**To:** Design office
**Subject:** Main-line telegraph relay, 25 ohms

Telegraph offices on long land lines receive a current too weak to work a sounder. They need a hand-adjusted telegraph relay for the operator's table, through which the line switches a local battery and sounder. We plan 1,000 a year.

**Electrical**
- Line side: 25 ohms ±10%, 60 mA, either polarity.
- Local contact: 250 mA at up to 3 V.
- At the normal air gap, 60 mA pulls the contact closed with at least twice the highest return force.
- With the return force at 0.05 N, the contact opens whenever the line does.
- Line, local circuit and earthed frame are insulated from each other for 100 V.

**Settings, by hand and without tools while signals pass**
- Return force at the contact: from 0.03 N or less to 0.3 N or more.
- Contact travel: 0.2 to 1 mm.
- Air gap: down to 0.3 mm or less with the contact closed, iron never touching, and adjustable through at least 2 mm.

**Fitting in**
- Five M4 binding screws with 12 mm washers, tightened to 1 N m: two for the line, two local, one earth.
- No. 8 wood screws, driven from above, hold it to a wooden table.
- At most 240 × 130 mm, 120 mm high and 1.8 kg.

**Handling and surroundings**
- A careless hand may put 50 N on the armature, the contacts' support or any control, and 0.5 N m on the air-gap control at either end of its travel.
- The offices are dry in winter and damp in summer.

**Money and shop**
- Works cost: aim for €140. Special tooling: €5,000 in all.
- It will be built in our instrument shop, which works in small batches. Any furnace work beyond simple hardening has to be sent out.

The designer's answer:

## What 60 mA can do

Two coils of 1,615 turns in series give 2 × 1,615 × 0.06 = 194 ampere-turns. Across two 0.5 mm gaps that is at best 0.24 T. On two pole faces of 11.9 mm it pulls 5.3 N.

The poles act 18 mm above the armature's pivot and the contact sits at 46 mm, so the ideal force there is 5.3 × 18/46 = 2.1 N. Leakage and the thin armature take their share. I estimate 1.2 N, still to be tested.

Resistance sets the wire. The mean turn is π × 21.8 = 68.5 mm, so each coil takes 111 m of 0.45 mm copper, about 12 ohms. Plain soft iron without a permanent magnet works on either polarity.

## Where the coils, contacts and terminals go

| Choice | Alternative | Why it loses |
|---|---|---|
| Coils lie flat, armature upright | Coils upright, armature on top | Base and deck 29, gap wheel and its travel 7.5, yoke and core 58.3, gap and armature 2.8, insulating tip and back screw 28.5: 126 mm against 120 |
| Contacts above the coils | Contacts at pole height | Only 10.9 mm is free between the coils; a 14 mm lock nut does not fit |
| Side terminals ahead of the coils | Beside them | Coils 87, terminal 13, base flare 21: the base grows to 121 mm, with the binding screws hard against the coils |
| Magnet slides to set the gap | Pivots slide | The contact moves too, so 2 mm of gap means resetting both stop screws by three turns |
| Hollow iron sub-base | Solid iron | 260 cm³ × 7.2 g = 1.9 kg for the base alone |
| Wooden deck | Metal deck | Every live terminal and fitting would need its own insulation |

The sub-base reaches beyond the deck at both ends, so a driver gets at the two table screws from above.

## Three settings that stay apart

**Air gap.** The coils slide in the hollow flanks of a brass stand, which also stop them turning. Brass is needed there, because iron would short the flux between the coils. A 25 mm wheel, trapped in the rear post's fork, is the nut on an M5 screw fixed in the yoke. A compression spring keeps the wheel on one face and takes out backlash: 1.29 N/mm × 5.9 mm = 7.6 N. The wheel meets a self-locking nut at one end and the screw's shoulder at the other, 2.5 mm apart.

At the smallest gap, 0.6 turn outward on the front screw would bring bare iron together, and with every play at its worst a pole's top edge could touch the armature even before that. So the poles are squared on a feeler, and each pole face carries a 0.1 mm polyester film. The armature meets the film after 0.3 turn; the contact then stays open until the screw goes back in or the gap is widened.

**Return force.** A soft spring, 0.0205 N/mm, is stretched by a silk thread on a small spool. The full 40 mm stretch gives 0.83 N at 21.1 mm above the pivot, or 0.38 N at the contact. The spool does this in about two turns. An M4 screw pulling the same spring would need 58. A wave washer of about 15 N holds the setting by friction.

**Contact travel.** Two knurled M4 screws in a brass arch face the armature's tongue from both sides, each with a knurled lock nut. One turn is 0.7 mm. The front screw carries silver and closes the circuit. The back one has an insulating tip.

## Iron that must let go

The front screw stops the armature 0.36 mm short of the pole centres. What holds it then is residual magnetism. Cores, yoke and armature are ordinary mild steel, annealed after the last cut. That serves the cost aim better than special relay alloys, but the anneal has to be sent out. I estimate 1.5 N mm of residual torque at most. A return force of 0.05 N gives 0.05 × 46 = 2.3 N mm.

## Pivots, current and stray hands

The armature is soldered into a hardened spindle with 60° points, which runs in cupped M4 screws. A seventh of a turn sets 0.1 mm of end play, and nylon-tipped screws brake the threads. A copper pigtail carries the local current past the pivots.

The arch is live, so its foot stands on a laminate washer and sleeve. A 50 N push on the back screw's head twists the arch by 50 × 40.6 = 2.03 N m. Friction alone should not hold that, so a dog-point screw enters the arch: 2.03 N m / 3.97 mm = 510 N on a 1.7 mm dog, or 225 MPa in shear. A class 4.8 screw yields at about 0.58 × 340 = 197 MPa, so this one must be class 8.8 (about 370 MPa); the parts list still says only steel. An oblong boss and two dowels carry the twist on into the stand.

The pivot bracket lies across the deck's grain. Its dowels stand in slots, so that the wood can swell without bending it.

Should a winding's insulation fail, a hand on the gap wheel would meet line voltage if magnet, post and wheel were only insulated. The yoke therefore has a flexible lead to the sub-base, and so to the earth terminal. Its tag sits under the left cap nut, and its slack lets the magnet slide. Earth thus stands 0.22 mm from the live armature, 0.1 mm of it film. When the armature rests on the film, that 0.1 mm alone parts them.

## Pieces, materials and processes

With €5,000 for tooling, dies and moulds are out. One foundry pattern with its core box, and drilling jigs, remain.

| Pieces | Material | Process | What it asks of the shape |
|---|---|---|---|
| Sub-base | Cast iron | Sand cast, drilled, painted | 4 mm wall, 2° draft, one flat core |
| Deck | Maple | Routed both sides, painted | Round-ended grooves |
| Terminals, tension bracket | Brass C260 | Laser cut, bent, drilled; nickelled | Bend radius near the thickness |
| Rating plate | Brass C260 | Laser cut, field milled | Flat blank |
| Arch, spring hook | Brass C260 | Bent from rod and wire | Arch radius over 1.5 diameters |
| Pivot bracket, stand, rear post | Brass C360 | Milled from bar, jig drilled | Fixing holes in line, from below |
| Screws, nuts, wheels, spool, shaft, bearings, arch foot | Brass C360 | Turned, threaded; grips knurled | Bar sizes, chamfers |
| Spindle | Tool steel O1 | Turned, slotted, hardened, ground | Round slot bottoms |
| Cores | Steel S235 | Turned, annealed outside | No cold work afterwards |
| Yoke; armature | S235; DC01 | Laser cut, drilled, annealed outside | Stock thickness |
| Gap screw | Steel 11SMnPb30 | Turned, knurled, threaded | Thread relief |
| Coil heads, covers, insulators | Phenolic laminate | Turned from rod; covers sawn from tube | Slip fits for cement |
| Gap spring; return spring | Spring steel; stainless 304 | Coiled | Gap spring clear of solid |

Bought: copper wire, silver contacts, polyester film, silk thread, dowels, brass nails, standard screws, nuts, washers and solder tags.

## Putting it together

1. Cement the heads on the cores, wind, cement the covers on and stick a film on each pole. Press the gap screw into the yoke and nut both coils to it, with the earth lead's tag under the left nut.
2. Solder the armature to its spindle, hang it in its bracket, and screw the bracket to the deck from below.
3. Slide the magnet into the stand, add spring, post and wheel, and lower them onto the deck as one, the earth lead through its hole. Square the poles on a feeler before the cap nuts are drawn tight.
4. Fit the stop nut, the terminals, the arch already locked in its foot, and the stop screws.
5. Fit the tension bracket, spool, shaft, wheel, thread and spring, then nail on the rating plate.
6. Lay the wires, whose tags were soldered on before they went under their screws. Close with the sub-base and screw the tags of both earth wires to it from below.

## Verdicts

| Target | Verdict |
|---|---|
| 240 × 130 × 120 mm | Met: 212 × 115 × 105.5 mm |
| 1.8 kg | To be tested: about 1.6 kg estimated |
| 25 ohms ±10%, either polarity | Met by calculation: 24 to 24.6 ohms; no permanent magnet |
| Pull twice the return force | To be tested: 1.2 N estimated against 2 × 0.38 N |
| Opens at 0.05 N | To be tested; depends on the anneal |
| Settings by hand while signals pass | To be tested: both wheels, both stop screws and their nuts are knurled |
| Return force 0.03 to 0.3 N | Met by calculation: 0 to 0.38 N |
| Travel 0.2 to 1 mm | Met: 0 to over 2 mm |
| Gap 0.3 mm, 2 mm adjustment | Range met: 2.5 mm. Closed gap 0.26 mm at the pole centre, 0.22 mm at its top edge; the films that keep the iron 0.1 mm apart are to be tested |
| Contact 250 mA, 3 V | To be tested |
| 100 V insulation | To be tested; the arch foot stands 0.5 mm from the dowels, and the closed armature 0.22 mm from the earthed magnet, 0.1 mm of it film, which alone parts them when the armature rests on it |
| Binding screws, 1 N m | Sizes met; the terminal's tab takes 111 N, to be tested in the wood |
| No. 8 table screws from above | Met: two 4.5 mm holes |
| 50 N and 0.5 N m | Missed at the tension wheel, and at the arch's dog-point screw until the parts list asks for class 8.8; the rest to be tested |
| Dry and damp seasons | To be tested |
| €140, €5,000 tooling | Not costed, nor is the outside anneal; both sums are due before release |

Besides that screw's class, two weak spots stay open:
- Nothing rigid ends the tension wheel's travel; the operator sees the knot reach the spool. A careless 50 N on the rim would pull the thread with 50 × 12.5/3.1 = 200 N, so the wheel needs a rigid stop at that point; how to allow it two turns has to be worked out.

- Release hangs on a heat treatment we do not control. The order for the anneal needs a limit on coercivity, and annealed samples must open at 0.05 N before the drawings go out. If they stick, cores, yoke and armature have to change to relay iron.

I have yet to draw the tension wheel's stop into the model that follows, and I won't release it until that is in.

design.py (build123d, millimetres) builds the pieces and their assembly, and ends with product, the parts list, where each made piece names the folder of its shop programs. Its other words: bodies: what moves as one, the first standing still; joins: how the copies of a body hold; joints: a tree, each at 0 in the pose drawn; after: joints that move first; holds_by: the pair that keeps a setting, or hand, or load; flexible: thin and springy; stops: copies that meet at the end of a range; couples: gears, screws, belts and cables; springs: their two ends; cables: drawn only; order: each copy with the way it comes from, and how far; show: about six seconds of the product at work; set: formed after fitting; comes_out: pulls right out; slack: loose by nature, but captive; in_place: wound, tied or threaded where it sits; yearly: how many are made in a year; spec: the ratings, loads, sizes and flows of such a product. Part 1 of 2:

FILE: design.py
"""Morse telegraph relay, 25 ohms: twin sliding coils, upright armature, contact arch, thread tensioner."""
from math import acos, cos, degrees, pi, radians, sin, sqrt, tan

from build123d import *


EDGE, SCREW_END = 0.3, 0.5                          # chamfers of turned pieces
PITCH = {2: 0.4, 2.5: 0.45, 3: 0.5, 4: 0.7, 5: 0.8}  # ISO metric coarse
KNURL_GRIP, RUNNING, SOLDER_GAP = 0.08, 0.04, 0.05  # a knurled seat over its reamed hole, a slip fit under it, room for solder or cement
FIX_THREAD, FIX_CLEAR, FIX_SHORT, FIX_LONG, FIX_TAP_DEPTH = 4, 4.5, 14, 16, 7.5  # screws that hold the fittings from below
WASHER_D, WASHER_BORE, WASHER_T, LOCK_T, TAG_T = 12, 4.3, 1, 0.5, 0.4  # large washers, wave washers as fitted, solder tags
TAGS = {2.5: (5.5, 4), 3: (7, 7), 4: (9, 9), 5: (10, 10)}        # a solder tag's ring and reach, by its screw
DOWEL_D, DOWEL_L, DOWEL_DEPTH, DOWEL_GRIP = 2, 6, 2.5, 0.02  # dowels in bracket, stand and post hold the poles square to the armature
KEY_PLAY, PIN_ROOM = 0.05, 0.5                      # round a dowel or key, and beyond its end
DOWEL_HOLE, DOWEL_HOLE_L = DOWEL_D + 0.15, DOWEL_L - DOWEL_DEPTH + PIN_ROOM  # in the deck, snug once it is painted
SLIT_W, SLIT_DEPTH = 1.2, 1.1                       # for a screwdriver

# Sub-base
BASE_W, BASE_L, BASE_H, BASE_R = 115, 212, 12, 23
LIP_H, LIP_R, DRAFT = 4.5, 6, 2
BASE_WALL, WINDOW_W, WINDOW_L, WINDOW_R = 4, 58, 156, 8  # hollow and open below
TABLE_HOLES = [(0, -100.5), (0, 100.5)]             # for No. 8 wood screws
TABLE_HOLE_D, SEAT_D, SEAT_Z = 4.5, 12.7, 6
BOSS_D = 18                                         # under each seat
WIRE_HOLE, WIRE_HOLE_D = (-52, -77), 4
EARTH_SCREWS, EARTH_THREAD, EARTH_L = [(-12, -84, 90), (-34, 55, 0)], 3, 4  # x, y and tag's heading: from the earth terminal, and on to the yoke
LEDGE_Z = BASE_H - BASE_WALL

# Deck
DECK_W, DECK_L, DECK_T, DECK_R, DECK_EDGE = 94, 186, 17, 13, 1.5
DECK_Z = BASE_H + DECK_T
DECK_SCREWS = [(x, y) for x in (-35.5, 35.5) for y in (-62, 45)]
DECK_SCREW_D, DECK_SCREW_L, DECK_SCREW_CLEAR, DECK_PILOT, DECK_PILOT_L = 3.5, 16, 3.8, 2.5, 12.5
WELL_W, WELL_DEPTH, GROOVE_W, GROOVE_DEPTH = 13, 8.9, 4.5, 4  # room for washers, screw heads and wires
TAG_SLOT_L = 15                                     # keeps a tag from turning with its screw
WELL_Z = BASE_H + WELL_DEPTH
DIMPLE, DIMPLE_D, DIMPLE_DEPTH = (25, -22), 6, 0.6

# Terminals: x, y and heading of each. Armature, contact and earth at the side
TERMINALS = [(-39, -26, 0), (-39, -50, 0), (-39, -74, 0), (-33, 82, -90), (33, 82, -90)]
TERMINAL_W, TERMINAL_L, TERMINAL_T, TERMINAL_FIX, TERMINAL_R = 12.7, 14.8, 2.66, 9.3, 1.2
TAB_W, TAB_R, TAB_DROP, TAB_HOLE = 4, 2.2, 8, 5     # the tab stops the plate turning, and keeps its thickness
TAB_X = TERMINAL_L + TAB_R + TERMINAL_T / 2
BINDING_THREAD, BINDING_L = 4, 8
RELIEF_D, RELIEF_DEPTH = 7.9, 5                     # room for the binding screw's end

PLATE_AT, PLATE_W, PLATE_L, PLATE_T, PLATE_RIM, PLATE_FIELD = (32.3, -49), 21, 46, 0.91, 1.6, 0.25
PLATE_PINS = [(-7, -19.5), (7, 19.5)]
PIN_D, PIN_L, PIN_HOLE, PIN_PILOT = 1.6, 10, 1.7, 1.2

# Pivot bracket and spindle
PIVOT_Y, PIVOT_H = -9, 9
PIVOT_Z = DECK_Z + PIVOT_H
BRACKET_W, BRACKET_D, BRACKET_BAR, EAR_W, EAR_H, BRACKET_FIX = 69, 7.5, 4, 6.3, 13, 22
EAR_DOWEL, DOWEL_SLOT = BRACKET_W / 2 - EAR_W, 1    # these dowels stand in slots, so that the wood can move
EAR_X, BRAKE_L, BRAKE_TIP_D, BRAKE_TIP_L = (BRACKET_W - EAR_W) / 2, 5, 1.5, 0.8  # nylon-tipped screws, set once, brake the bearings' threads
PIGTAIL_X, SMALL_THREAD, SMALL_L = -7.5, 2.5, 3
SPINDLE_D, SPINDLE_L = 4.5, 52
CONE_D, CONE_TIP, CONE_ANGLE, CONE_ROOT, END_PLAY = 2.6, 0.6, 60, 0.5, 0.1  # pointed pivots in cupped screws
CONE_SLOPE = tan(radians(CONE_ANGLE / 2))
CONE_L = (CONE_D - CONE_TIP) / 2 / CONE_SLOPE
PLUG_THREAD, PLUG_L, CUP_GAP, CUP_RELIEF_D, CUP_RELIEF_L = 4, 9, 0.6, 1, 2.5
CUP_D = CONE_D - 2 * CONE_SLOPE * (CUP_GAP - END_PLAY / 2)

# Magnet: 2 x 1,615 turns of 0.45 mm wire, 12.3 ohms each, in series; 60 mA give 1.2 N at the contact
AXIS_H, COIL_X, AIR_GAP = 27, 24.5, 0.5
AXIS_Z = DECK_Z + AXIS_H
POLE_D, POLE_L = 12.5, 4
FILM_T = 0.1                                        # on each pole face, so that iron never meets iron
CORE_D, CORE_L, STUD_THREAD, STUD_L = 11, 53.5, 5, 10
HEAD_BORE = CORE_D + 2 * SOLDER_GAP                 # the heads slide on and are cemented; pole and yoke take the winding's thrust
COIL_D, COVER_L, COVER_WALL = 38.1, 46, 1.5
COVER_BORE = COIL_D - 2 * COVER_WALL
HEAD_T, HEAD_FLANGE, HEAD_EDGE = 3, 2, 0.6
FLANGE_D = COIL_D - 0.4                             # under the cover's size, so that only the cover touches the stand
HEAD_D = COVER_BORE - 0.3                           # cemented in the cover
WINDING_D, WINDING_L, REAR_HEAD_T = 31.6, 42, 4.4
LEAD_W, START_R, FINISH_R = 2, 10, 16.6             # the start lead leaves by a slot from the core, the finish by a notch over the last layer
LEAD_DECK_Y, LEAD_DECK_D = 55, 3
YOKE_H, YOKE_T, YOKE_R, STUD_CLEAR = 15, 4.76, 3, 5.5  # the studs' play sets the coils to the stand
YOKE_TAG_ANGLE, YOKE_LEAD = 110, (-27, 49)          # the yoke's earth lead: its tag under the left cap nut, its hole in the deck

# Armature, measured up from the spindle
ARMATURE_W, ARMATURE_H, ARMATURE_T, LEG_X, LEG_W, LEG_R = 61, 15, 2.28, 19.5, 7, 2
POLE_H, CONTACT_H, TONGUE_W = AXIS_H - PIVOT_H, 46, 7
SLOT_W = ARMATURE_T + 2 * SOLDER_GAP                # round-bottomed slots in the spindle take the legs
SLOT_SEAT = sqrt(SLOT_W**2 - ARMATURE_T**2) / 2
TAG_H, TAG_THREAD, TAG_SCREW_L, TAG_ANGLE = 7, 2, 3, 20  # solder tag for the pigtail
POINT_D, POINT_H, POINT_SHANK, POINT_L, RIVET_TAIL = 3, 1.2, 1.5, 2, 2.3  # silver contacts
TIP_D, TIP_H, TIP_L, POINT_HOLE = 3, 1.5, 3, POINT_SHANK + SOLDER_GAP  # insulating tip
TRAVEL = 0.35                                       # between the contacts as set
HOOK_H, HOOK_WIRE, HOOK_R, HOOK_REACH, HOOK_END = 20.2, 0.8, 0.9, 3, 2.9
FACE_Y, BACK_Y = PIVOT_Y - ARMATURE_T / 2, PIVOT_Y + ARMATURE_T / 2
POLE_Y = BACK_Y + AIR_GAP
YOKE_Y = POLE_Y + CORE_L
CONTACT_Z = PIVOT_Z + CONTACT_H

# Gap adjustment
GAP_THREAD, GAP_SCREW_L, GAP_RELIEF_D, GAP_RELIEF_L = 5, 40, 3.9, 1.5
GAP_CLOSE, GAP_TRAVEL = 0.1, 2.4                    # the wheel meets a nut at a closed gap of 0.26, and the screw's shoulder on the way back
GAP_HEAD_D, GAP_HEAD_L, GAP_SEAT_D, GUIDE_D = 9, 2, 6.5, 6
GAP_SHANK_D = GUIDE_D - RUNNING                     # the plain shank slides in the post
GAP_WHEEL_D, GAP_WHEEL_T, GAP_HUB_D, GAP_HUB_L, GAP_RECESS_D, GAP_RECESS_L = 25, 5, 8, 5.5, 6.5, 2
POST_Y, POST_W, POST_T, POST_R, POST_FOOT, POST_FIX = 64, 28, 14, 7.5, 13.5, 7.5
GAP_GIVE = 1.4                                      # the magnet yields so far if the back screw forces the armature against it
FORK_W, FORK_FRONT, FORK_SLOT = GAP_WHEEL_T + GAP_GIVE, 4.2, GAP_HUB_D + 0.5
GAP_SPRING_D, GAP_SPRING_WIRE, GAP_SPRING_COILS, GAP_SPRING_FREE = 8.2, 0.7, 4.5, 19
GAP_SPRING_L = POST_Y - YOKE_Y - YOKE_T
GAP_SHANK_L = YOKE_T + GAP_SPRING_L + FORK_FRONT + GAP_RECESS_L - GAP_TRAVEL

# Magnet stand
STAND_Y, STAND_W, STAND_T, STAND_H, STAND_TOP, STAND_FIX, STAND_DOWEL, SLIDE_PLAY = 4, 42, 12.5, 38.5, 13.5, 13.5, 7.8, 0.1

# Contact arch on its insulated foot
INSULATOR_D, INSULATOR_T, SLEEVE_D, SLEEVE_L, SLIP = 17.5, 2.5, 8, 8, 0.1
FOOT_D, FOOT_H, FOOT_RIM_D, FOOT_RIM_H = 14, 6.5, 15.5, 1
STEM_D, STEM_L, STEM_SCREW_L, SOCKET_D, SOCKET_DEPTH = 5.9, 27, 30, 8, 5
FOOT_Z = DECK_Z + STAND_H + INSULATOR_T
SIDE_SCREW_H, SIDE_SCREW_L, SIDE_SCREW_ANGLE = 4, 6, 53
DOG_D, DOG_L = 1.7, 2                               # the side screw's dog keys the arch to the foot
KEY_L, KEY_W, KEY_H = 12.5, 7, 1.5                  # an oblong boss keys the foot to the insulator
KEY_PIN_R, KEY_PIN_DEPTH = 6, 4                     # two dowels, which end short of the foot, key the insulator to the stand
ARCH_D, ARCH_R, ARCH_RISE, ARCH_DROP, ARCH_CHAMFER = 7.94, 12.5, 5, 4.5, 0.5
ARCH_Z = FOOT_Z + FOOT_H - SOCKET_DEPTH
ARCH_HOLE_H = CONTACT_Z - ARCH_Z
DOG_H, DOG_ANGLE = FOOT_Z + SIDE_SCREW_H - ARCH_Z, SIDE_SCREW_ANGLE + 90
STOP_THREAD, STOP_L, STOP_HEAD_D, STOP_HEAD_T = 4, 23, 12.4, 4
RUN_OUT = 2.2                                       # plain shank: the nut meets it before the tongue can be bent
NUT_D, NUT_T, NUT_HUB_D, NUT_HUB_L = 14, 3, 9, 1.5

# Tensioner: the journals of shaft and wheel run in the cheeks' eyes; with the wheel off, shaft and spool lift out through the slots
WINDER_Y, CHEEK_GAP, CHEEK_T, CHEEK_BEND, CHEEK_R, CHEEK_BASE = -79.7, 12, 1.9, 1.52, 4, 18
CHEEK_ROOT, CHEEK_SLOT, CHEEK_HOLE = 5, 3.6, 5.2
CHEEK_SCREWS, CHEEK_SCREW_D, CHEEK_SCREW_L, CHEEK_SCREW_CLEAR, CHEEK_PILOT = [(1.3, 0.4), (-1.3, 9.6)], 3, 12, 3.3, 2.1
SHAFT_HEAD_D, SHAFT_HEAD_H, SHAFT_HEAD_RIM = 7.4, 1.9, 0.7
SHAFT_D, SHAFT_THREAD_L, SPOOL_BORE, HUB_BORE = 3, 5.6, 3.1, 3.4  # the shaft screws into the wheel and clamps the spool between the journals
SPOOL_D, SPOOL_L, SPOOL_FLANGE, DRUM_D = 7.8, CHEEK_GAP - 0.3, 1.7, 5.6
WHEEL_D, WHEEL_T, WHEEL_HUB_D, WHEEL_HUB_L = 25, 4.5, 8, 3.2
LOCK_THREAD, LOCK_L = 2, 2.5                        # set screw in the wheel's hub
WAVE_GAP = 0.6                                      # a wave washer nips the right cheek against the spool; the journal's length sets its force
JOURNAL_D, JOURNAL_L = CHEEK_HOLE - 0.2, CHEEK_T + WAVE_GAP
SHAFT_L = 2 * JOURNAL_L + SPOOL_L + WHEEL_HUB_L + WHEEL_T
CHEEK_X = CHEEK_GAP / 2 + CHEEK_T
SILK_D, SILK_TURNS, LOOP_R = 0.6, 7, 1
SILK_R = (DRUM_D + SILK_D) / 2
SPRING_D, SPRING_WIRE, SPRING_COILS, SPRING_FREE, SPRING_L = 3.2, 0.25, 65, 22, 30  # return spring on a taut thread, 0 to 0.38 N at the contact
SPRING_Z = PIVOT_Z + HOOK_H + HOOK_R
SPRING_Y = FACE_Y - HOOK_REACH - HOOK_R + HOOK_WIRE / 2 + SPRING_WIRE
STANDING = (Align.CENTER, Align.CENTER, Align.MIN)


def along(place, reach):
    """The point that lies so far from x, y along a heading."""
    x, y, heading = place
    return x + reach * cos(radians(heading)), y + reach * sin(radians(heading))


TABS = [along(t, TAB_X) for t in TERMINALS]
TERMINAL_SCREWS = [along(t, TERMINAL_FIX) for t in TERMINALS]
BRACKET_SCREWS = [(x, PIVOT_Y) for x in (-BRACKET_FIX, BRACKET_FIX)]
STAND_SCREWS = [(x, STAND_Y) for x in (-STAND_FIX, STAND_FIX)]
POST_SCREWS = [(x, POST_Y + POST_T / 2) for x in (-POST_FIX, POST_FIX)]
FIXINGS = [*TERMINAL_SCREWS, *BRACKET_SCREWS, *STAND_SCREWS, *POST_SCREWS, (0, STAND_Y)]
TAGGED = {**{at: t[2] for at, t in zip(TERMINAL_SCREWS, TERMINALS)}, BRACKET_SCREWS[0]: -90, (0, STAND_Y): -90}  # screws that carry current, and their tags' headings
EAR_DOWELS = [(x, PIVOT_Y) for x in (-EAR_DOWEL, EAR_DOWEL)]
MAGNET_DOWELS = [(-STAND_DOWEL, STAND_Y), (STAND_DOWEL, STAND_Y), (0, POST_Y + POST_T / 2)]
DOWEL_SLOTS = [((x - DOWEL_SLOT / 2, y), (x + DOWEL_SLOT / 2, y)) for x, y in EAR_DOWELS]
KEY_PINS = [along((0, 0, SIDE_SCREW_ANGLE + side), KEY_PIN_R) for side in (-90, 90)]
TAB_BENDS = [(along(t, TERMINAL_L), along(t, TAB_X)) for t in TERMINALS]
LEAD_HOLES = [(x, LEAD_DECK_Y) for x in (-COIL_X, COIL_X)]
LEAD_SLOTS = [((0, CORE_D / 2 - LEAD_W), (0, START_R)), ((0, FINISH_R), (0, COIL_D / 2))]
CHEEK_PILOTS = [(x, WINDER_Y + y) for x, y in CHEEK_SCREWS]
PIN_PILOTS = [(PLATE_AT[0] + x, PLATE_AT[1] + y) for x, y in PLATE_PINS]
TAG_ENDS = [along((*at, heading), TAGS[FIX_THREAD][1]) for at, heading in TAGGED.items()]
TAG_SLOTS = [(at, along((*at, heading), TAG_SLOT_L)) for at, heading in TAGGED.items() if at not in TERMINAL_SCREWS]
WELLS = [*zip(TERMINAL_SCREWS, TABS), *zip(BRACKET_SCREWS, [(x, y - 2) for x, y in BRACKET_SCREWS]), STAND_SCREWS, POST_SCREWS]
WIRE_BEND = (0, TERMINALS[0][1])
GROOVES = [(TABS[1], WIRE_BEND), (WIRE_BEND, (0, STAND_Y)), *zip(TABS[3:], LEAD_HOLES)]


def rod(d, start, end, mode=Mode.ADD):
    """A round step along z."""
    with Locations((0, 0, (start + end) / 2)):
        Cylinder(d / 2, abs(end - start), mode=mode)


def bores(places, d, start, end):
    with Locations(*places):
        rod(d, start, end, Mode.SUBTRACT)


def slots(runs, width, start, end):
    """Round-ended slots, cut along z."""
    with BuildSketch(mode=Mode.PRIVATE) as cuts:
        for a, b in runs:
            SlotCenterPoint((Vector(a) + Vector(b)) / 2, b, width)
    extrude(Pos(0, 0, start) * cuts.sketch, amount=end - start, dir=(0, 0, 1), mode=Mode.SUBTRACT)


def rims(piece, d):
    """The circular edges of that diameter, lowest first."""
    return piece.edges().filter_by(GeomType.CIRCLE).filter_by(lambda e: abs(2 * e.radius - d) < 1e-4).sort_by(Axis.Z)


def dome(d, h, rim):
    """A round head on z = 0."""
    with BuildPart() as head:
        with BuildSketch(Plane.XZ):
            with BuildLine():
                Polyline((0, h), (0, 0), (d / 2, 0), (d / 2, rim))
                TangentArc((0, h), (d / 2, rim), tangent=(1, 0))
            make_face()
        revolve(axis=Axis.Z)
    return head.part


def flare(wall):
    """The sub-base's outside, or with a wall its hollow: a drafted lip that rounds into a slope up to the deck."""
    lip, lean = LIP_H - wall / 2, LIP_H * tan(radians(DRAFT))
    with BuildPart() as body:
        for z, width, length, r, inset in ((0, BASE_W, BASE_L, BASE_R, wall), (lip, BASE_W, BASE_L, BASE_R, wall + lean), (BASE_H - wall, DECK_W, DECK_L, DECK_R, wall / 4)):
            with BuildSketch(Plane.XY.offset(z)):
                RectangleRounded(width - 2 * inset, length - 2 * inset, r - inset)
        loft(ruled=True)
        fillet(body.edges().filter_by_position(Axis.Z, lip - 0.01, lip + 0.01), LIP_R - 0.75 * wall)
    return body.part


def base_casting():
    with BuildPart() as casting:
        add(flare(0))
        with BuildPart(mode=Mode.SUBTRACT):
            add(flare(BASE_WALL))
            bores(TABLE_HOLES, BOSS_D, 0, BASE_H)
        with BuildSketch(Plane.XY.offset(BASE_H)):
            RectangleRounded(WINDOW_W, WINDOW_L, WINDOW_R)
        extrude(amount=-BASE_WALL, taper=DRAFT, mode=Mode.SUBTRACT)
    return casting.part


def make_sub_base():
    with BuildPart() as base:
        add(base_casting())
        bores(TABLE_HOLES, TABLE_HOLE_D, 0, BASE_H)
        bores(TABLE_HOLES, SEAT_D, SEAT_Z, BASE_H)
        bores([WIRE_HOLE], WIRE_HOLE_D, 0, BASE_H)
        bores([e[:2] for e in EARTH_SCREWS], EARTH_THREAD, 0, BASE_H)
        with Locations(*[Pos(x, y, LEDGE_Z) * Rot(180, 0, 0) for x, y in DECK_SCREWS]):
            CounterSinkHole(DECK_SCREW_CLEAR / 2, DECK_SCREW_D, BASE_WALL, 90)
    return base.part


def make_deck():
    with BuildPart() as deck:
        with BuildSketch():
            RectangleRounded(DECK_W, DECK_L, DECK_R)
        extrude(amount=DECK_T)
        fillet(deck.edges().group_by(Axis.Z)[-1], DECK_EDGE)
        slots(WELLS, WELL_W, 0, WELL_DEPTH)
        slots(TAG_SLOTS, GROOVE_W, 0, WELL_DEPTH)
        slots(GROOVES, GROOVE_W, 0, GROOVE_DEPTH)
        slots(TAB_BENDS, GROOVE_W, DECK_T - TAB_R, DECK_T)
        slots(DOWEL_SLOTS, DOWEL_HOLE, DECK_T - DOWEL_HOLE_L, DECK_T)
        bores(MAGNET_DOWELS, DOWEL_HOLE, DECK_T - DOWEL_HOLE_L, DECK_T)
        bores(FIXINGS, FIX_CLEAR, 0, DECK_T)
        bores(TABS, TAB_HOLE, 0, DECK_T)
        bores([*LEAD_HOLES, YOKE_LEAD], LEAD_DECK_D, 0, DECK_T)
        bores(DECK_SCREWS, DECK_PILOT, 0, DECK_PILOT_L)
        bores([t[:2] for t in TERMINALS], RELIEF_D, DECK_T - RELIEF_DEPTH, DECK_T)
        bores(CHEEK_PILOTS, CHEEK_PILOT, DECK_T - CHEEK_SCREW_L, DECK_T)
        bores(PIN_PILOTS, PIN_PILOT, DECK_T - PIN_L, DECK_T)
        bores([DIMPLE], DIMPLE_D, DECK_T - DIMPLE_DEPTH, DECK_T)
    return deck.part


def terminal_outline():
    with BuildSketch() as plate:
        Circle(TERMINAL_W / 2)
        Rectangle(TERMINAL_L, TERMINAL_W, align=(Align.MIN, Align.CENTER))
        fillet(plate.vertices().group_by(Axis.X)[-1], TERMINAL_R)
    return plate.sketch

def make_terminal():
    with BuildPart() as terminal:
        extrude(terminal_outline(), amount=TERMINAL_T)
        with BuildSketch(Plane.YZ.offset(TERMINAL_L)):
            Rectangle(TAB_W, TERMINAL_T, align=(Align.CENTER, Align.MIN))
        revolve(axis=Axis((TERMINAL_L, 0, -TAB_R), (0, 1, 0)), revolution_arc=90)
        extrude(terminal.faces().sort_by(Axis.Z)[0], amount=TAB_DROP - TAB_R)
        bores([(0, 0)], BINDING_THREAD, 0, TERMINAL_T)
        bores([(TERMINAL_FIX, 0)], FIX_THREAD, 0, TERMINAL_T)
    return terminal.part


def make_rating_plate():
    with BuildPart() as plate:
        Box(PLATE_W, PLATE_L, PLATE_T, align=STANDING)
        with BuildSketch(Plane.XY.offset(PLATE_T)):
            RectangleRounded(PLATE_W - 2 * PLATE_RIM, PLATE_L - 2 * PLATE_RIM, PLATE_RIM)
        extrude(amount=-PLATE_FIELD, mode=Mode.SUBTRACT)
        bores(PLATE_PINS, PIN_HOLE, 0, PLATE_T)
    return plate.part

def make_pivot_bracket():
    with BuildPart() as bracket:
        Box(BRACKET_W, BRACKET_D, EAR_H, align=STANDING)
        with Locations((0, 0, BRACKET_BAR)):
            Box(BRACKET_W - 2 * EAR_W, BRACKET_D, EAR_H, align=STANDING, mode=Mode.SUBTRACT)
        bores([(x, 0) for x, _ in BRACKET_SCREWS], FIX_THREAD, 0, BRACKET_BAR)
        bores([(PIGTAIL_X, 0)], SMALL_THREAD, 0, BRACKET_BAR)
        bores([(-EAR_DOWEL, 0), (EAR_DOWEL, 0)], DOWEL_D - DOWEL_GRIP, 0, DOWEL_DEPTH)
        bores([(-EAR_X, 0), (EAR_X, 0)], SMALL_THREAD, 0, PIVOT_H)
        bores([Plane.YZ.location * Pos(0, PIVOT_H)], PLUG_THREAD, -BRACKET_W / 2, BRACKET_W / 2)
    return bracket.part


def make_pivot_bearing():
    with BuildPart() as plug:
        rod(PLUG_THREAD, -PLUG_L, 0)
        chamfer(rims(plug, PLUG_THREAD), EDGE)
        CounterSinkHole(CUP_RELIEF_D / 2, CUP_D / 2, CUP_RELIEF_L, CONE_ANGLE)
        with Locations((0, 0, -PLUG_L)):
            Box(2 * PLUG_THREAD, SLIT_W, SLIT_DEPTH, align=STANDING, mode=Mode.SUBTRACT)
    return plug.part


def make_spindle():
    with BuildPart() as spindle:
        rod(SPINDLE_D, 0, SPINDLE_L / 2)
        chamfer(rims(spindle, SPINDLE_D)[-1], EDGE)
        with Locations((0, 0, (SPINDLE_L + CONE_L) / 2)):
            Cone(CONE_D / 2, CONE_TIP / 2, CONE_L)
        fillet(rims(spindle, CONE_D), CONE_ROOT)
        with BuildSketch(Plane.YZ.offset(-SLOT_SEAT)) as slot:
            with Locations((0, LEG_X)):
                SlotCenterToCenter(LEG_W, SLOT_W, rotation=90)
        extrude(amount=-SPINDLE_D, mode=Mode.SUBTRACT)
        revolve(slot.sketch.face().split(Plane.XZ), Axis((-SLOT_SEAT, 0, 0), (0, 0, 1)), mode=Mode.SUBTRACT)
        mirror(about=Plane.XY)
    return spindle.part


def make_armature():
    with BuildPart() as armature:
        with BuildSketch() as blank:
            with Locations((0, POLE_H)):
                SlotOverall(ARMATURE_W, ARMATURE_H)
            with Locations((-LEG_X, 0), (LEG_X, 0)):
                Rectangle(LEG_W, POLE_H, align=(Align.CENTER, Align.MIN))
            with Locations((0, (POLE_H + CONTACT_H) / 2)):
                SlotCenterToCenter(CONTACT_H - POLE_H, TONGUE_W, rotation=90)  # tongue
            fillet([v for v in blank.vertices() if abs(abs(v.Y - POLE_H) - ARMATURE_H / 2) < 0.01 and (v.Y < POLE_H or abs(v.X) < TONGUE_W)], LEG_R)
        extrude(amount=ARMATURE_T)
        with Locations((0, CONTACT_H, ARMATURE_T)):
            CounterSinkHole(POINT_HOLE / 2, RIVET_TAIL / 2, counter_sink_angle=90)
        bores([(0, HOOK_H)], HOOK_WIRE + 2 * SOLDER_GAP, 0, ARMATURE_T)
        bores([(-LEG_X, TAG_H)], TAG_THREAD, 0, ARMATURE_T)
    return armature.part


def crook(d, radius, leg, tail):
    """Round stock that rises along z by leg, turns over toward +x and comes down by tail."""
    with BuildPart() as piece:
        with BuildLine(Plane.XZ):
            Line((0, 0), (0, leg))
            ThreePointArc((0, leg), (radius, leg + radius), (2 * radius, leg))
            Line((2 * radius, leg), (2 * radius, leg - tail))
        with BuildSketch():
            Circle(d / 2)
        sweep()
    return piece.part


def make_spring_hook():
    return crook(HOOK_WIRE, HOOK_R, ARMATURE_T + HOOK_REACH, HOOK_END)


def make_arch():
    with BuildPart() as arch:
        add(crook(ARCH_D, ARCH_R, ARCH_HOLE_H + ARCH_RISE, ARCH_RISE + ARCH_DROP))
        chamfer([face.edge() for face in arch.faces().filter_by(GeomType.PLANE)], ARCH_CHAMFER)
        bores([Plane.YZ.location * Pos(0, ARCH_HOLE_H)], STOP_THREAD, -ARCH_D, 2 * ARCH_R + ARCH_D)
        bores([Rot(0, 0, DOG_ANGLE) * Plane.YZ.location * Pos(0, DOG_H)], DOG_D + KEY_PLAY, ARCH_D / 2 - DOG_L - PIN_ROOM, ARCH_D)
    return arch.part


def key_outline():
    with BuildSketch() as key:
        SlotOverall(KEY_L - KEY_PLAY, KEY_W - KEY_PLAY)
    return key.sketch


def make_arch_foot():
    with BuildPart() as foot:
        extrude(key_outline(), amount=SLIP - KEY_H)
        rod(STEM_D, -STEM_L, 0)
        rod(FOOT_RIM_D, 0, FOOT_RIM_H)
        rod(FOOT_D, FOOT_RIM_H, FOOT_H)
        chamfer([rims(foot, FOOT_D)[-1], rims(foot, STEM_D)[0]], EDGE)
        rod(SOCKET_D, FOOT_H - SOCKET_DEPTH, FOOT_H, Mode.SUBTRACT)
        rod(FIX_THREAD, -STEM_L, FIX_TAP_DEPTH - STEM_L, Mode.SUBTRACT)
        bores([Plane.YZ.location * Pos(0, SIDE_SCREW_H)], SMALL_THREAD, 0, FOOT_D)
    return foot.part


def make_insulator():
    with BuildPart() as insulator:
        rod(SLEEVE_D - SLIP, -SLEEVE_L, 0)
        rod(INSULATOR_D, 0, INSULATOR_T)
        chamfer(rims(insulator, INSULATOR_D)[-1], EDGE)
        Hole((STEM_D + SLIP) / 2)
        with BuildSketch(Plane.XY.offset(INSULATOR_T)):
            SlotOverall(KEY_L, KEY_W)
        extrude(amount=-KEY_H, mode=Mode.SUBTRACT)
        bores([(0, -KEY_PIN_R), (0, KEY_PIN_R)], DOWEL_D + KEY_PLAY, 0, INSULATOR_T)
    return insulator.part


def make_stop_screw():
    with BuildPart() as screw:
        rod(STOP_HEAD_D, -STOP_HEAD_T, 0)
        rod(STOP_THREAD, 0, STOP_L)
        chamfer(rims(screw, STOP_HEAD_D), EDGE)
        chamfer(rims(screw, STOP_THREAD)[-1], EDGE)
        rod(POINT_HOLE, STOP_L - TIP_L - 1, STOP_L, Mode.SUBTRACT)
    return screw.part


def thumb_wheel(d, thickness, hub_d, hub_l, bore):
    """A disc with a knurled rim, on a hub that stands on z = 0."""
    with BuildPart() as wheel:
        rod(d, hub_l, hub_l + thickness)
        chamfer(rims(wheel, d), EDGE)
        rod(hub_d, 0, hub_l)
        Hole(bore / 2)
    return wheel.part


def make_lock_nut():
    return thumb_wheel(NUT_D, NUT_T, NUT_HUB_D, NUT_HUB_L, STOP_THREAD)


def make_gap_wheel():
    with BuildPart() as wheel:
        add(thumb_wheel(GAP_WHEEL_D, GAP_WHEEL_T, GAP_HUB_D, GAP_HUB_L, GAP_THREAD))
        rod(GAP_RECESS_D, GAP_HUB_L + GAP_WHEEL_T - GAP_RECESS_L, GAP_HUB_L + GAP_WHEEL_T, Mode.SUBTRACT)
    return wheel.part


def make_tension_wheel():
    with BuildPart() as wheel:
        add(thumb_wheel(WHEEL_D, WHEEL_T, WHEEL_HUB_D, WHEEL_HUB_L, SHAFT_D))
        rod(JOURNAL_D, -JOURNAL_L, 0)
        chamfer(rims(wheel, JOURNAL_D)[0], EDGE)
        rod(HUB_BORE, -JOURNAL_L, WHEEL_HUB_L, Mode.SUBTRACT)
        bores([Plane.YZ.location * Pos(0, WHEEL_HUB_L / 2)], LOCK_THREAD, 0, WHEEL_HUB_D)
    return wheel.part


def stud(d, height, shank_d, shank_l):
    """A contact or a tip: its head stands on z = 0."""
    with BuildPart() as piece:
        rod(d, 0, height)
        rod(shank_d, -shank_l, 0)
        chamfer(rims(piece, d)[-1], EDGE)
    return piece.part


def make_insulating_tip():
    return stud(TIP_D, TIP_H, POINT_SHANK, TIP_L)


def make_core():
    with BuildPart() as core:
        rod(POLE_D, 0, POLE_L)
        rod(CORE_D, POLE_L, CORE_L)
        rod(STUD_THREAD, CORE_L, CORE_L + STUD_L)
        chamfer([rims(core, POLE_D)[0], rims(core, CORE_D)[-1]], EDGE)
        chamfer(rims(core, STUD_THREAD)[-1], SCREW_END)
    return core.part


def make_front_head():
    with BuildPart() as head:
        rod(FLANGE_D, 0, HEAD_FLANGE)
        rod(HEAD_D, HEAD_FLANGE, HEAD_T)
        chamfer(rims(head, FLANGE_D)[0], HEAD_EDGE)
        Hole(HEAD_BORE / 2)
    return head.part


def make_rear_head():
    with BuildPart() as head:
        rod(HEAD_D, 0, REAR_HEAD_T)
        Hole(HEAD_BORE / 2)
        slots(LEAD_SLOTS, LEAD_W, 0, REAR_HEAD_T)
    return head.part


def tube(d, bore, length):
    with BuildPart() as piece:
        rod(d, 0, length)
        Hole(bore / 2)
    return piece.part


def make_coil_cover():
    return tube(COIL_D, COVER_BORE, COVER_L)


def make_yoke():
    with BuildPart() as yoke:
        with BuildSketch():
            RectangleRounded(2 * COIL_X + YOKE_H, YOKE_H, YOKE_R)
        extrude(amount=YOKE_T)
        bores([(-COIL_X, 0), (COIL_X, 0)], STUD_CLEAR, 0, YOKE_T)
        Hole(GAP_SEAT_D / 2)
    return yoke.part


def make_gap_screw():
    with BuildPart() as screw:
        rod(GAP_HEAD_D, -GAP_HEAD_L, 0)
        rod(GAP_SEAT_D + KNURL_GRIP, 0, YOKE_T)     # knurled, so that it cannot turn in the yoke
        rod(GAP_SHANK_D, YOKE_T, GAP_SHANK_L)
        rod(GAP_RELIEF_D, GAP_SHANK_L, GAP_SHANK_L + GAP_RELIEF_L)
        rod(GAP_THREAD, GAP_SHANK_L + GAP_RELIEF_L, GAP_SCREW_L)
        chamfer(rims(screw, GAP_THREAD)[-1], SCREW_END)
    return screw.part


def make_gap_spring():
    return tube(GAP_SPRING_D, GAP_SPRING_D - 2 * GAP_SPRING_WIRE, GAP_SPRING_L)


def make_return_spring():
    return tube(SPRING_D, SPRING_D - 2 * SPRING_WIRE, SPRING_L)


def post_outline():
    with BuildSketch() as side:
        Polygon((-POST_W / 2, 0), (POST_W / 2, 0), (POST_W / 2, POST_FOOT), (POST_R, AXIS_H + POST_R),
                (-POST_R, AXIS_H + POST_R), (-POST_W / 2, POST_FOOT), align=None)
        fillet(side.vertices().group_by(Axis.Y)[-1], POST_R + 1)
    return side.sketch


def make_rear_post():
    with BuildPart() as post:
        extrude(post_outline(), amount=-POST_T)
        with Locations((0, POST_FOOT, -FORK_FRONT)):
            Box(POST_W, AXIS_H, FORK_W, align=(Align.CENTER, Align.MIN, Align.MAX), mode=Mode.SUBTRACT)
        bores([(0, AXIS_H)], GUIDE_D, -FORK_FRONT, 0)
        slots([((0, AXIS_H), (0, AXIS_H + POST_R))], FORK_SLOT, -POST_T, -FORK_FRONT - FORK_W)
        bores([Plane.ZX.location * Pos(-POST_T / 2, 0)], DOWEL_D - DOWEL_GRIP, 0, DOWEL_DEPTH)
        bores([Plane.ZX.location * Pos(-POST_T / 2, x) for x, _ in POST_SCREWS], FIX_THREAD, 0, FIX_TAP_DEPTH)
    return post.part


def stand_outline():
    with BuildSketch() as waist:
        Rectangle(STAND_W, AXIS_H, align=(Align.CENTER, Align.MIN))
        Rectangle(STAND_TOP, STAND_H, align=(Align.CENTER, Align.MIN))
        with Locations((-COIL_X, AXIS_H), (COIL_X, AXIS_H)):
            Circle(COIL_D / 2 + SLIDE_PLAY, mode=Mode.SUBTRACT)
    return waist.sketch


def make_magnet_stand():
    with BuildPart() as stand:
        extrude(stand_outline(), amount=STAND_T / 2, both=True)
        bores([Plane.ZX], SLEEVE_D, 0, STAND_H)
        bores([Plane.ZX.location * Pos(0, x) for x, _ in STAND_SCREWS], FIX_THREAD, 0, FIX_TAP_DEPTH)
        bores([Plane.ZX.location * Pos(0, x) for x in (-STAND_DOWEL, STAND_DOWEL)], DOWEL_D - DOWEL_GRIP, 0, DOWEL_DEPTH)
        bores([Plane.ZX.location * Pos(-y, x) for x, y in KEY_PINS], DOWEL_D - DOWEL_GRIP, STAND_H - KEY_PIN_DEPTH, STAND_H)
    return stand.part


def cheek_outline():
    """One cheek from the side: upright at the near edge, round over the shaft and slotted there, sloping down to the rear."""
    heel = Vector(CHEEK_BASE - CHEEK_R, CHEEK_ROOT - AXIS_H)
    tangent = heel.normalized().rotate(Axis.Z, degrees(acos(CHEEK_R / heel.length))) * CHEEK_R + (0, AXIS_H)
    with BuildSketch() as cheek:
        with BuildLine():
            Polyline((-CHEEK_R, AXIS_H), (-CHEEK_R, 0), (heel.X, 0), (heel.X, CHEEK_ROOT), tangent)
            RadiusArc((-CHEEK_R, AXIS_H), tangent, CHEEK_R)
        make_face()
        with Locations((0, AXIS_H)):
            Circle(CHEEK_HOLE / 2, mode=Mode.SUBTRACT)
            Rectangle(CHEEK_SLOT, CHEEK_R, align=(Align.CENTER, Align.MIN), mode=Mode.SUBTRACT)
    return cheek.sketch


def make_tension_bracket():
    with BuildPart() as bracket:
        with BuildSketch(Plane.XZ) as section:
            Rectangle(2 * CHEEK_X, 2 * AXIS_H, align=(Align.CENTER, Align.MIN))
            fillet(section.vertices().group_by(Axis.Y)[0], CHEEK_BEND + CHEEK_T)
            with Locations((0, CHEEK_T)):
                RectangleRounded(CHEEK_GAP, 3 * AXIS_H, CHEEK_BEND, align=(Align.CENTER, Align.MIN), mode=Mode.SUBTRACT)
        extrude(amount=CHEEK_BASE, both=True)
        extrude(Plane.YZ * cheek_outline(), amount=CHEEK_X, both=True, mode=Mode.INTERSECT)
        with Locations(*[(x, y, CHEEK_T) for x, y in CHEEK_SCREWS]):
            CounterSinkHole(CHEEK_SCREW_CLEAR / 2, CHEEK_SCREW_D, CHEEK_T, 90)
    return bracket.part


def make_winding_shaft():
    with BuildPart() as shaft:
        add(dome(SHAFT_HEAD_D, SHAFT_HEAD_H, SHAFT_HEAD_RIM))
        rod(JOURNAL_D, -JOURNAL_L, 0)
        rod(SHAFT_D, -SHAFT_L, -JOURNAL_L)
        chamfer([rims(shaft, JOURNAL_D)[0], rims(shaft, SHAFT_D)[0]], EDGE)
        with Locations((0, 0, SHAFT_HEAD_H)):
            Box(SLIT_W, SHAFT_HEAD_D, 2 * SLIT_DEPTH, mode=Mode.SUBTRACT)
    return shaft.part


def make_spool():
    with BuildPart() as spool:
        rod(DRUM_D, 0, SPOOL_L / 2)
        rod(SPOOL_D, SPOOL_L / 2 - SPOOL_FLANGE, SPOOL_L / 2)
        mirror(about=Plane.XY)
        Hole(SPOOL_BORE / 2)
    return spool.part


# Bought parts
def slotted_screw(d, length, head_d, head_h, rim):
    with BuildPart() as screw:
        add(dome(head_d, head_h, rim))
        rod(d, -length, 0)
        with Locations((0, 0, head_h)):
            Box(head_d, d / 4, head_h, mode=Mode.SUBTRACT)
    return screw.part


def side_screw():
    with BuildPart() as screw:
        add(slotted_screw(SMALL_THREAD, SIDE_SCREW_L, 4.5, 1.8, 1.4))
        rod(DOG_D, -SIDE_SCREW_L - DOG_L, -SIDE_SCREW_L)
    return screw.part


def brake_screw():
    with BuildPart() as screw:
        rod(SMALL_THREAD, -BRAKE_L, 0)
        rod(BRAKE_TIP_D, -BRAKE_L - BRAKE_TIP_L, -BRAKE_L)
        with BuildSketch():
            RegularPolygon(0.65, 6, major_radius=False)
        extrude(amount=-1.5, mode=Mode.SUBTRACT)
    return screw.part


def dowel():
    with BuildPart() as pin:
        rod(DOWEL_D, 0, DOWEL_L)
        chamfer(rims(pin, DOWEL_D), DOWEL_D / 10)
    return pin.part


def pan_screw(d, length):
    head_d, head_h = {3: (5.6, 2.4), 4: (8, 3.1)}[d]
    with BuildPart() as screw:
        add(dome(head_d, head_h, head_h / 2))
        rod(d, -length, 0)
        chamfer(rims(screw, d)[0], d / 9)
    return screw.part


def wood_screw(d, length):
    with BuildPart() as screw:
        with BuildSketch(Plane.XZ):
            Polygon((0, 0), (0, -length), (d / 2, 1.2 * d - length), (d / 2, -d / 2), (d, 0), align=None)
        revolve(axis=Axis.Z)
        Box(d / 4, 2 * d, d / 2, mode=Mode.SUBTRACT)
    return screw.part


def set_screw():
    with BuildPart() as screw:
        rod(LOCK_THREAD, -LOCK_L, 0)
        chamfer(rims(screw, LOCK_THREAD)[0], LOCK_THREAD / 8)
        with BuildSketch():
            RegularPolygon(0.45, 6, major_radius=False)
        extrude(amount=-0.8, mode=Mode.SUBTRACT)
    return screw.part


def cap_nut():
    with BuildPart() as nut:
        with Locations((0, 0, 4)):
            add(dome(7.6, 6, 2.3))
        with BuildSketch():
            RegularPolygon(4, 6, major_radius=False)
        extrude(amount=4)
        rod(STUD_THREAD, 0, 7, Mode.SUBTRACT)
    return nut.part

def stop_nut():
    with BuildPart() as nut:
        with BuildSketch():
            RegularPolygon(4, 6, major_radius=False)
        extrude(amount=4.7)
        with Locations((0, 0, 4.7)):
            Cone(3.75, 3.2, 1.5, align=STANDING)
        Hole(GAP_THREAD / 2)
    return nut.part


def wave_washer(thread):
    return tube(2 * thread + 1, thread + (0.3 if thread > 3 else 0.2), LOCK_T)


def contact_rivet():
    """As set: the shank fills its hole, and the tail is peened and filed flush."""
    with BuildPart() as rivet:
        add(stud(POINT_D, POINT_H, POINT_HOLE, ARMATURE_T))
        with Locations((0, 0, -ARMATURE_T)):
            Cone(RIVET_TAIL / 2, POINT_HOLE / 2, (RIVET_TAIL - POINT_HOLE) / 2, align=STANDING)
    return rivet.part


def plate_pin():
    with BuildPart() as pin:
        add(dome(3.4, 1.4, 0.3))
        rod(PIN_D, -PIN_L, 0)
    return pin.part


def pole_film():
    with BuildPart() as film:
        rod(POLE_D - 2 * EDGE, 0, FILM_T)
    return film.part


def solder_tag(thread):
    ring, reach = TAGS[thread]
    with BuildPart() as tag:
        with BuildSketch():
            Circle(ring / 2)
            SlotCenterPoint((reach / 2, 0), (reach, 0), thread)
        extrude(amount=TAG_T)
        Hole(thread / 2 + 0.1)
        with Locations((reach, 0)):
            Hole(thread / 5)
    return tag.part

def silk_turns():
    with BuildPart() as silk:
        with BuildSketch(Plane.XZ):
            with Locations(*[(SILK_R, -0.9 * SILK_D * turn) for turn in range(SILK_TURNS)]):
                Circle(SILK_D / 2)
        revolve(axis=Axis.Z)
    return silk.part


def silk_loop():
    with BuildPart() as loop:
        Torus(LOOP_R, SILK_D / 2)
    return loop.part


REAR, NEAR, RIGHT, LEFT, UP = Rot(-90, 0, 0), Rot(90, 0, 0), Rot(0, 90, 0), Rot(0, -90, 0), Rot(180, 0, 0)  # where z points
SIDES = (-COIL_X, COIL_X)
COIL_Y = POLE_Y + POLE_L
FRONT_Y = BACK_Y + 2 * POINT_H + TRAVEL             # the ends of the two stop screws
STOP_Y = FACE_Y - TIP_H
KNOT_Y = SPRING_Y - SPRING_L
SPOOL_X, HUB_X = (CHEEK_GAP - SPOOL_L) / 2, CHEEK_X + WAVE_GAP
GAP_HUB_Y = POST_Y + FORK_FRONT + GAP_WHEEL_T + GAP_HUB_L
LOOP_Y = KNOT_Y + SPRING_WIRE + SILK_D / 2 - LOOP_R

if __name__ == "__main__":
    terminal, core, stop_screw, lock_nut, bearing = make_terminal(), make_core(), make_stop_screw(), make_lock_nut(), make_pivot_bearing()
    terminals = [Pos(x, y, DECK_Z) * Rot(0, 0, heading) for x, y, heading in TERMINALS]
    foot = Pos(0, STAND_Y, FOOT_Z) * Rot(0, 0, SIDE_SCREW_ANGLE)
    winder, leg = Pos(0, WINDER_Y, AXIS_Z), Pos(-LEG_X, FACE_Y, PIVOT_Z + TAG_H) * NEAR
    earths = [Pos(x, y, LEDGE_Z) * Rot(0, 0, heading) * UP for x, y, heading in EARTH_SCREWS]
    washer = tube(WASHER_D, WASHER_BORE, WASHER_T)
    seats = [Pos(*at, WELL_Z - WASHER_T - TAG_T * (at in TAGGED)) * UP for at in FIXINGS]
    heads = [seat * Pos(0, 0, LOCK_T) for seat in seats]
    assembly = Compound(children=[
        Location() * make_sub_base(),  # Sub-base-1
        Pos(0, 0, BASE_H) * make_deck(),  # Deck-1
        *[Pos(x, y, LEDGE_Z) * UP * wood_screw(DECK_SCREW_D, DECK_SCREW_L) for x, y in DECK_SCREWS],  # Deck screw
        *[place * solder_tag(EARTH_THREAD) for place in earths],  # Earth tag
        *[place * Pos(0, 0, TAG_T) * wave_washer(EARTH_THREAD) for place in earths],  # Earth washer
        *[place * Pos(0, 0, TAG_T + LOCK_T) * pan_screw(EARTH_THREAD, EARTH_L) for place in earths],  # Earth screw
        *[place * terminal for place in terminals],  # Terminal
        *[place * Pos(0, 0, TERMINAL_T) * washer for place in terminals],  # Binding washer
        *[place * Pos(0, 0, TERMINAL_T + WASHER_T) * Rot(0, 0, -35) * slotted_screw(BINDING_THREAD, BINDING_L, 8.4, 3.4, 0.8) for place in terminals],  # Binding screw
        *[Pos(x, y, WELL_Z) * UP * washer for x, y in FIXINGS],  # Deck washer
        *[Pos(*at, WELL_Z - WASHER_T) * Rot(0, 0, heading) * UP * solder_tag(FIX_THREAD) for at, heading in TAGGED.items()],  # Wire tag
        *[seat * wave_washer(FIX_THREAD) for seat in seats],  # Lock washer
        *[head * pan_screw(FIX_THREAD, FIX_SHORT) for head in heads[:7]],  # Short screw
        *[head * pan_screw(FIX_THREAD, FIX_LONG) for head in heads[7:-1]],  # Long screw
        heads[-1] * pan_screw(FIX_THREAD, STEM_SCREW_L),  # Stem screw-1
        Pos(*PLATE_AT, DECK_Z) * make_rating_plate(),  # Rating plate-1
        *[Pos(x, y, DECK_Z + PLATE_T - PLATE_FIELD) * plate_pin() for x, y in PIN_PILOTS],  # Plate pin
        Pos(0, PIVOT_Y, DECK_Z) * make_pivot_bracket(),  # Pivot bracket-1
        Pos(PIGTAIL_X, PIVOT_Y, DECK_Z + BRACKET_BAR) * Rot(0, 0, 180) * solder_tag(SMALL_THREAD),  # Pigtail tag-1
        Pos(PIGTAIL_X, PIVOT_Y, DECK_Z + BRACKET_BAR + TAG_T) * Rot(0, 0, 80) * slotted_screw(SMALL_THREAD, SMALL_L, 4.5, 1.8, 1.4),  # Pigtail screw-1
        Pos(-SPINDLE_L / 2 - CUP_GAP, PIVOT_Y, PIVOT_Z) * RIGHT * bearing,  # Pivot bearing-1
        Pos(SPINDLE_L / 2 + CUP_GAP, PIVOT_Y, PIVOT_Z) * LEFT * bearing,  # Pivot bearing-2
        *[Pos(x, PIVOT_Y, PIVOT_Z - PLUG_THREAD / 2 - BRAKE_L - BRAKE_TIP_L) * UP * brake_screw() for x in (-EAR_X, EAR_X)],  # Brake screw
        *[Pos(x, y, DECK_Z + DOWEL_DEPTH) * UP * dowel() for x, y in EAR_DOWELS + MAGNET_DOWELS],  # Dowel
        Pos(0, PIVOT_Y, PIVOT_Z) * RIGHT * make_spindle(),  # Spindle-1
        Pos(0, BACK_Y, PIVOT_Z) * NEAR * make_armature(),  # Armature-1
        leg * Rot(0, 0, -TAG_ANGLE) * solder_tag(SMALL_THREAD),  # Pigtail tag-2
        leg * Pos(0, 0, TAG_T) * wave_washer(TAG_THREAD),  # Tag washer-1
        leg * Pos(0, 0, TAG_T + LOCK_T) * Rot(0, 0, 70) * slotted_screw(TAG_THREAD, TAG_SCREW_L, 3.8, 1.4, 1.1),  # Tag screw-1
        Pos(0, BACK_Y, PIVOT_Z + HOOK_H) * NEAR * Rot(0, 0, 90) * make_spring_hook(),  # Spring hook-1
        Pos(0, BACK_Y, CONTACT_Z) * REAR * contact_rivet(),  # Contact rivet-1
        Pos(0, FRONT_Y, CONTACT_Z) * NEAR * stud(POINT_D, POINT_H, POINT_SHANK, POINT_L),  # Contact point-1
        Pos(0, STOP_Y, CONTACT_Z) * REAR * make_insulating_tip(),  # Insulating tip-1
        Pos(0, FRONT_Y + STOP_L, CONTACT_Z) * NEAR * stop_screw,  # Stop screw-1
        Pos(0, STOP_Y - STOP_L, CONTACT_Z) * REAR * stop_screw,  # Stop screw-2
        Pos(0, STAND_Y + ARCH_D / 2, CONTACT_Z) * REAR * lock_nut,  # Lock nut-1
        Pos(0, STAND_Y - 2 * ARCH_R - ARCH_D / 2, CONTACT_Z) * NEAR * lock_nut,  # Lock nut-2
        Pos(0, STAND_Y, ARCH_Z) * Rot(0, 0, -90) * make_arch(),  # Arch-1
        foot * make_arch_foot(),  # Arch foot-1
        foot * Pos(ARCH_D / 2 + SIDE_SCREW_L, 0, SIDE_SCREW_H) * RIGHT * side_screw(),  # Side screw-1
        foot * Pos(0, 0, -INSULATOR_T) * make_insulator(),  # Insulator-1
        *[Pos(x, STAND_Y + y, DECK_Z + STAND_H - KEY_PIN_DEPTH) * dowel() for x, y in KEY_PINS],  # Dowel
        Pos(0, STAND_Y, DECK_Z) * NEAR * make_magnet_stand(),  # Magnet stand-1
        *[Pos(x, POLE_Y, AXIS_Z) * REAR * core for x in SIDES],  # Core
        *[Pos(x, POLE_Y, AXIS_Z) * NEAR * pole_film() for x in SIDES],  # Pole film
        *[Pos(x, COIL_Y, AXIS_Z) * REAR * make_front_head() for x in SIDES],  # Front head
        *[Pos(x, COIL_Y + HEAD_T, AXIS_Z) * REAR * tube(WINDING_D, CORE_D, WINDING_L) for x in SIDES],  # Winding
        *[Pos(x, COIL_Y + HEAD_T + WINDING_L, AXIS_Z) * REAR * make_rear_head() for x in SIDES],  # Rear head
        *[Pos(x, COIL_Y + HEAD_FLANGE, AXIS_Z) * REAR * make_coil_cover() for x in SIDES],  # Coil cover
        Pos(0, YOKE_Y, AXIS_Z) * REAR * make_yoke(),  # Yoke-1
        Pos(-COIL_X, YOKE_Y + YOKE_T, AXIS_Z) * REAR * Rot(0, 0, YOKE_TAG_ANGLE) * solder_tag(STUD_THREAD),  # Yoke tag-1
        *[Pos(x, YOKE_Y + YOKE_T + TAG_T * (x < 0), AXIS_Z) * REAR * cap_nut() for x in SIDES],  # Cap nut
        Pos(0, YOKE_Y, AXIS_Z) * REAR * make_gap_screw(),  # Gap screw-1
        Pos(0, YOKE_Y + YOKE_T, AXIS_Z) * REAR * make_gap_spring(),  # Gap spring-1
        Pos(0, POST_Y, DECK_Z) * NEAR * make_rear_post(),  # Rear post-1
        Pos(0, GAP_HUB_Y, AXIS_Z) * NEAR * make_gap_wheel(),  # Gap wheel-1
        Pos(0, GAP_HUB_Y + GAP_CLOSE, AXIS_Z) * REAR * stop_nut(),  # Stop nut-1
        Pos(0, WINDER_Y, DECK_Z) * make_tension_bracket(),  # Tension bracket-1
        *[Pos(x, y, DECK_Z + CHEEK_T) * wood_screw(CHEEK_SCREW_D, CHEEK_SCREW_L) for x, y in CHEEK_PILOTS],  # Bracket screw
        winder * Pos(SPOOL_X - SPOOL_L / 2 - JOURNAL_L, 0, 0) * LEFT * make_winding_shaft(),  # Winding shaft-1
        winder * Pos(SPOOL_X, 0, 0) * RIGHT * make_spool(),  # Spool-1
        winder * Pos(CHEEK_X, 0, 0) * RIGHT * tube(WHEEL_HUB_D, CHEEK_HOLE, WAVE_GAP),  # Friction washer-1
        winder * Pos(HUB_X, 0, 0) * LEFT * UP * make_tension_wheel(),  # Tension wheel-1
        winder * Pos(HUB_X + WHEEL_HUB_L / 2, 0, SHAFT_D / 2 + LOCK_L) * set_screw(),  # Set screw-1
        winder * RIGHT * silk_turns(),  # Thread-1
        Pos(0, LOOP_Y, SPRING_Z) * RIGHT * silk_loop(),  # Thread loop-1
        Pos(0, SPRING_Y, SPRING_Z) * NEAR * make_return_spring(),  # Return spring-1
    ])


def made(name, material, finish, **more):
    return {name: {"folder": name.lower().replace(" ", "_").replace("-", "_"), "material": material, "finish": finish, **more}}


def thread(male, d, start, end):
    return {"male": male, "d": d, "pitch": PITCH[d], "from": start, "to": end}


def screw(head, d, length, finish):
    return {"bought": f"slotted {head} head screw M{d} x {length}", "material": "brass", "finish": finish,
            "threads": [thread(True, d, [0, 0, 0], [0, 0, -length])]}


def copies(name, count, first=1):
    return [f"{name}-{n}" for n in range(first, first + count)]


def put(names, way=None, travel=20):
    return {"put": [names] if isinstance(names, str) else names, **({"from": way, "travel": travel} if way else {})}


def fasten(screws, *numbers):
    """Screws from below, each on a large washer and a wave washer, and on a tag if it carries current."""
    tags = [f"Wire tag-{list(TAGGED).index(FIXINGS[n - 1]) + 1}" for n in numbers if FIXINGS[n - 1] in TAGGED]
    return [put(names, BELOW, 45) for names in ([f"Deck washer-{n}" for n in numbers], tags, [f"Lock washer-{n}" for n in numbers], screws) if names]


def wire(finish, *through, d=1.2):
    return {"d": d, "finish": finish, "through": [list(point) for point in through]}


def coil_steps(n):
    return [put(f"Core-{n}"), put(f"Front head-{n}", TO_REAR, 65), put(f"Rear head-{n}", TO_REAR),
            {"put": [f"Winding-{n}"], "in_place": "wound"}, put(f"Coil cover-{n}", TO_REAR, 65), put(f"Pole film-{n}", TO_NEAR)]
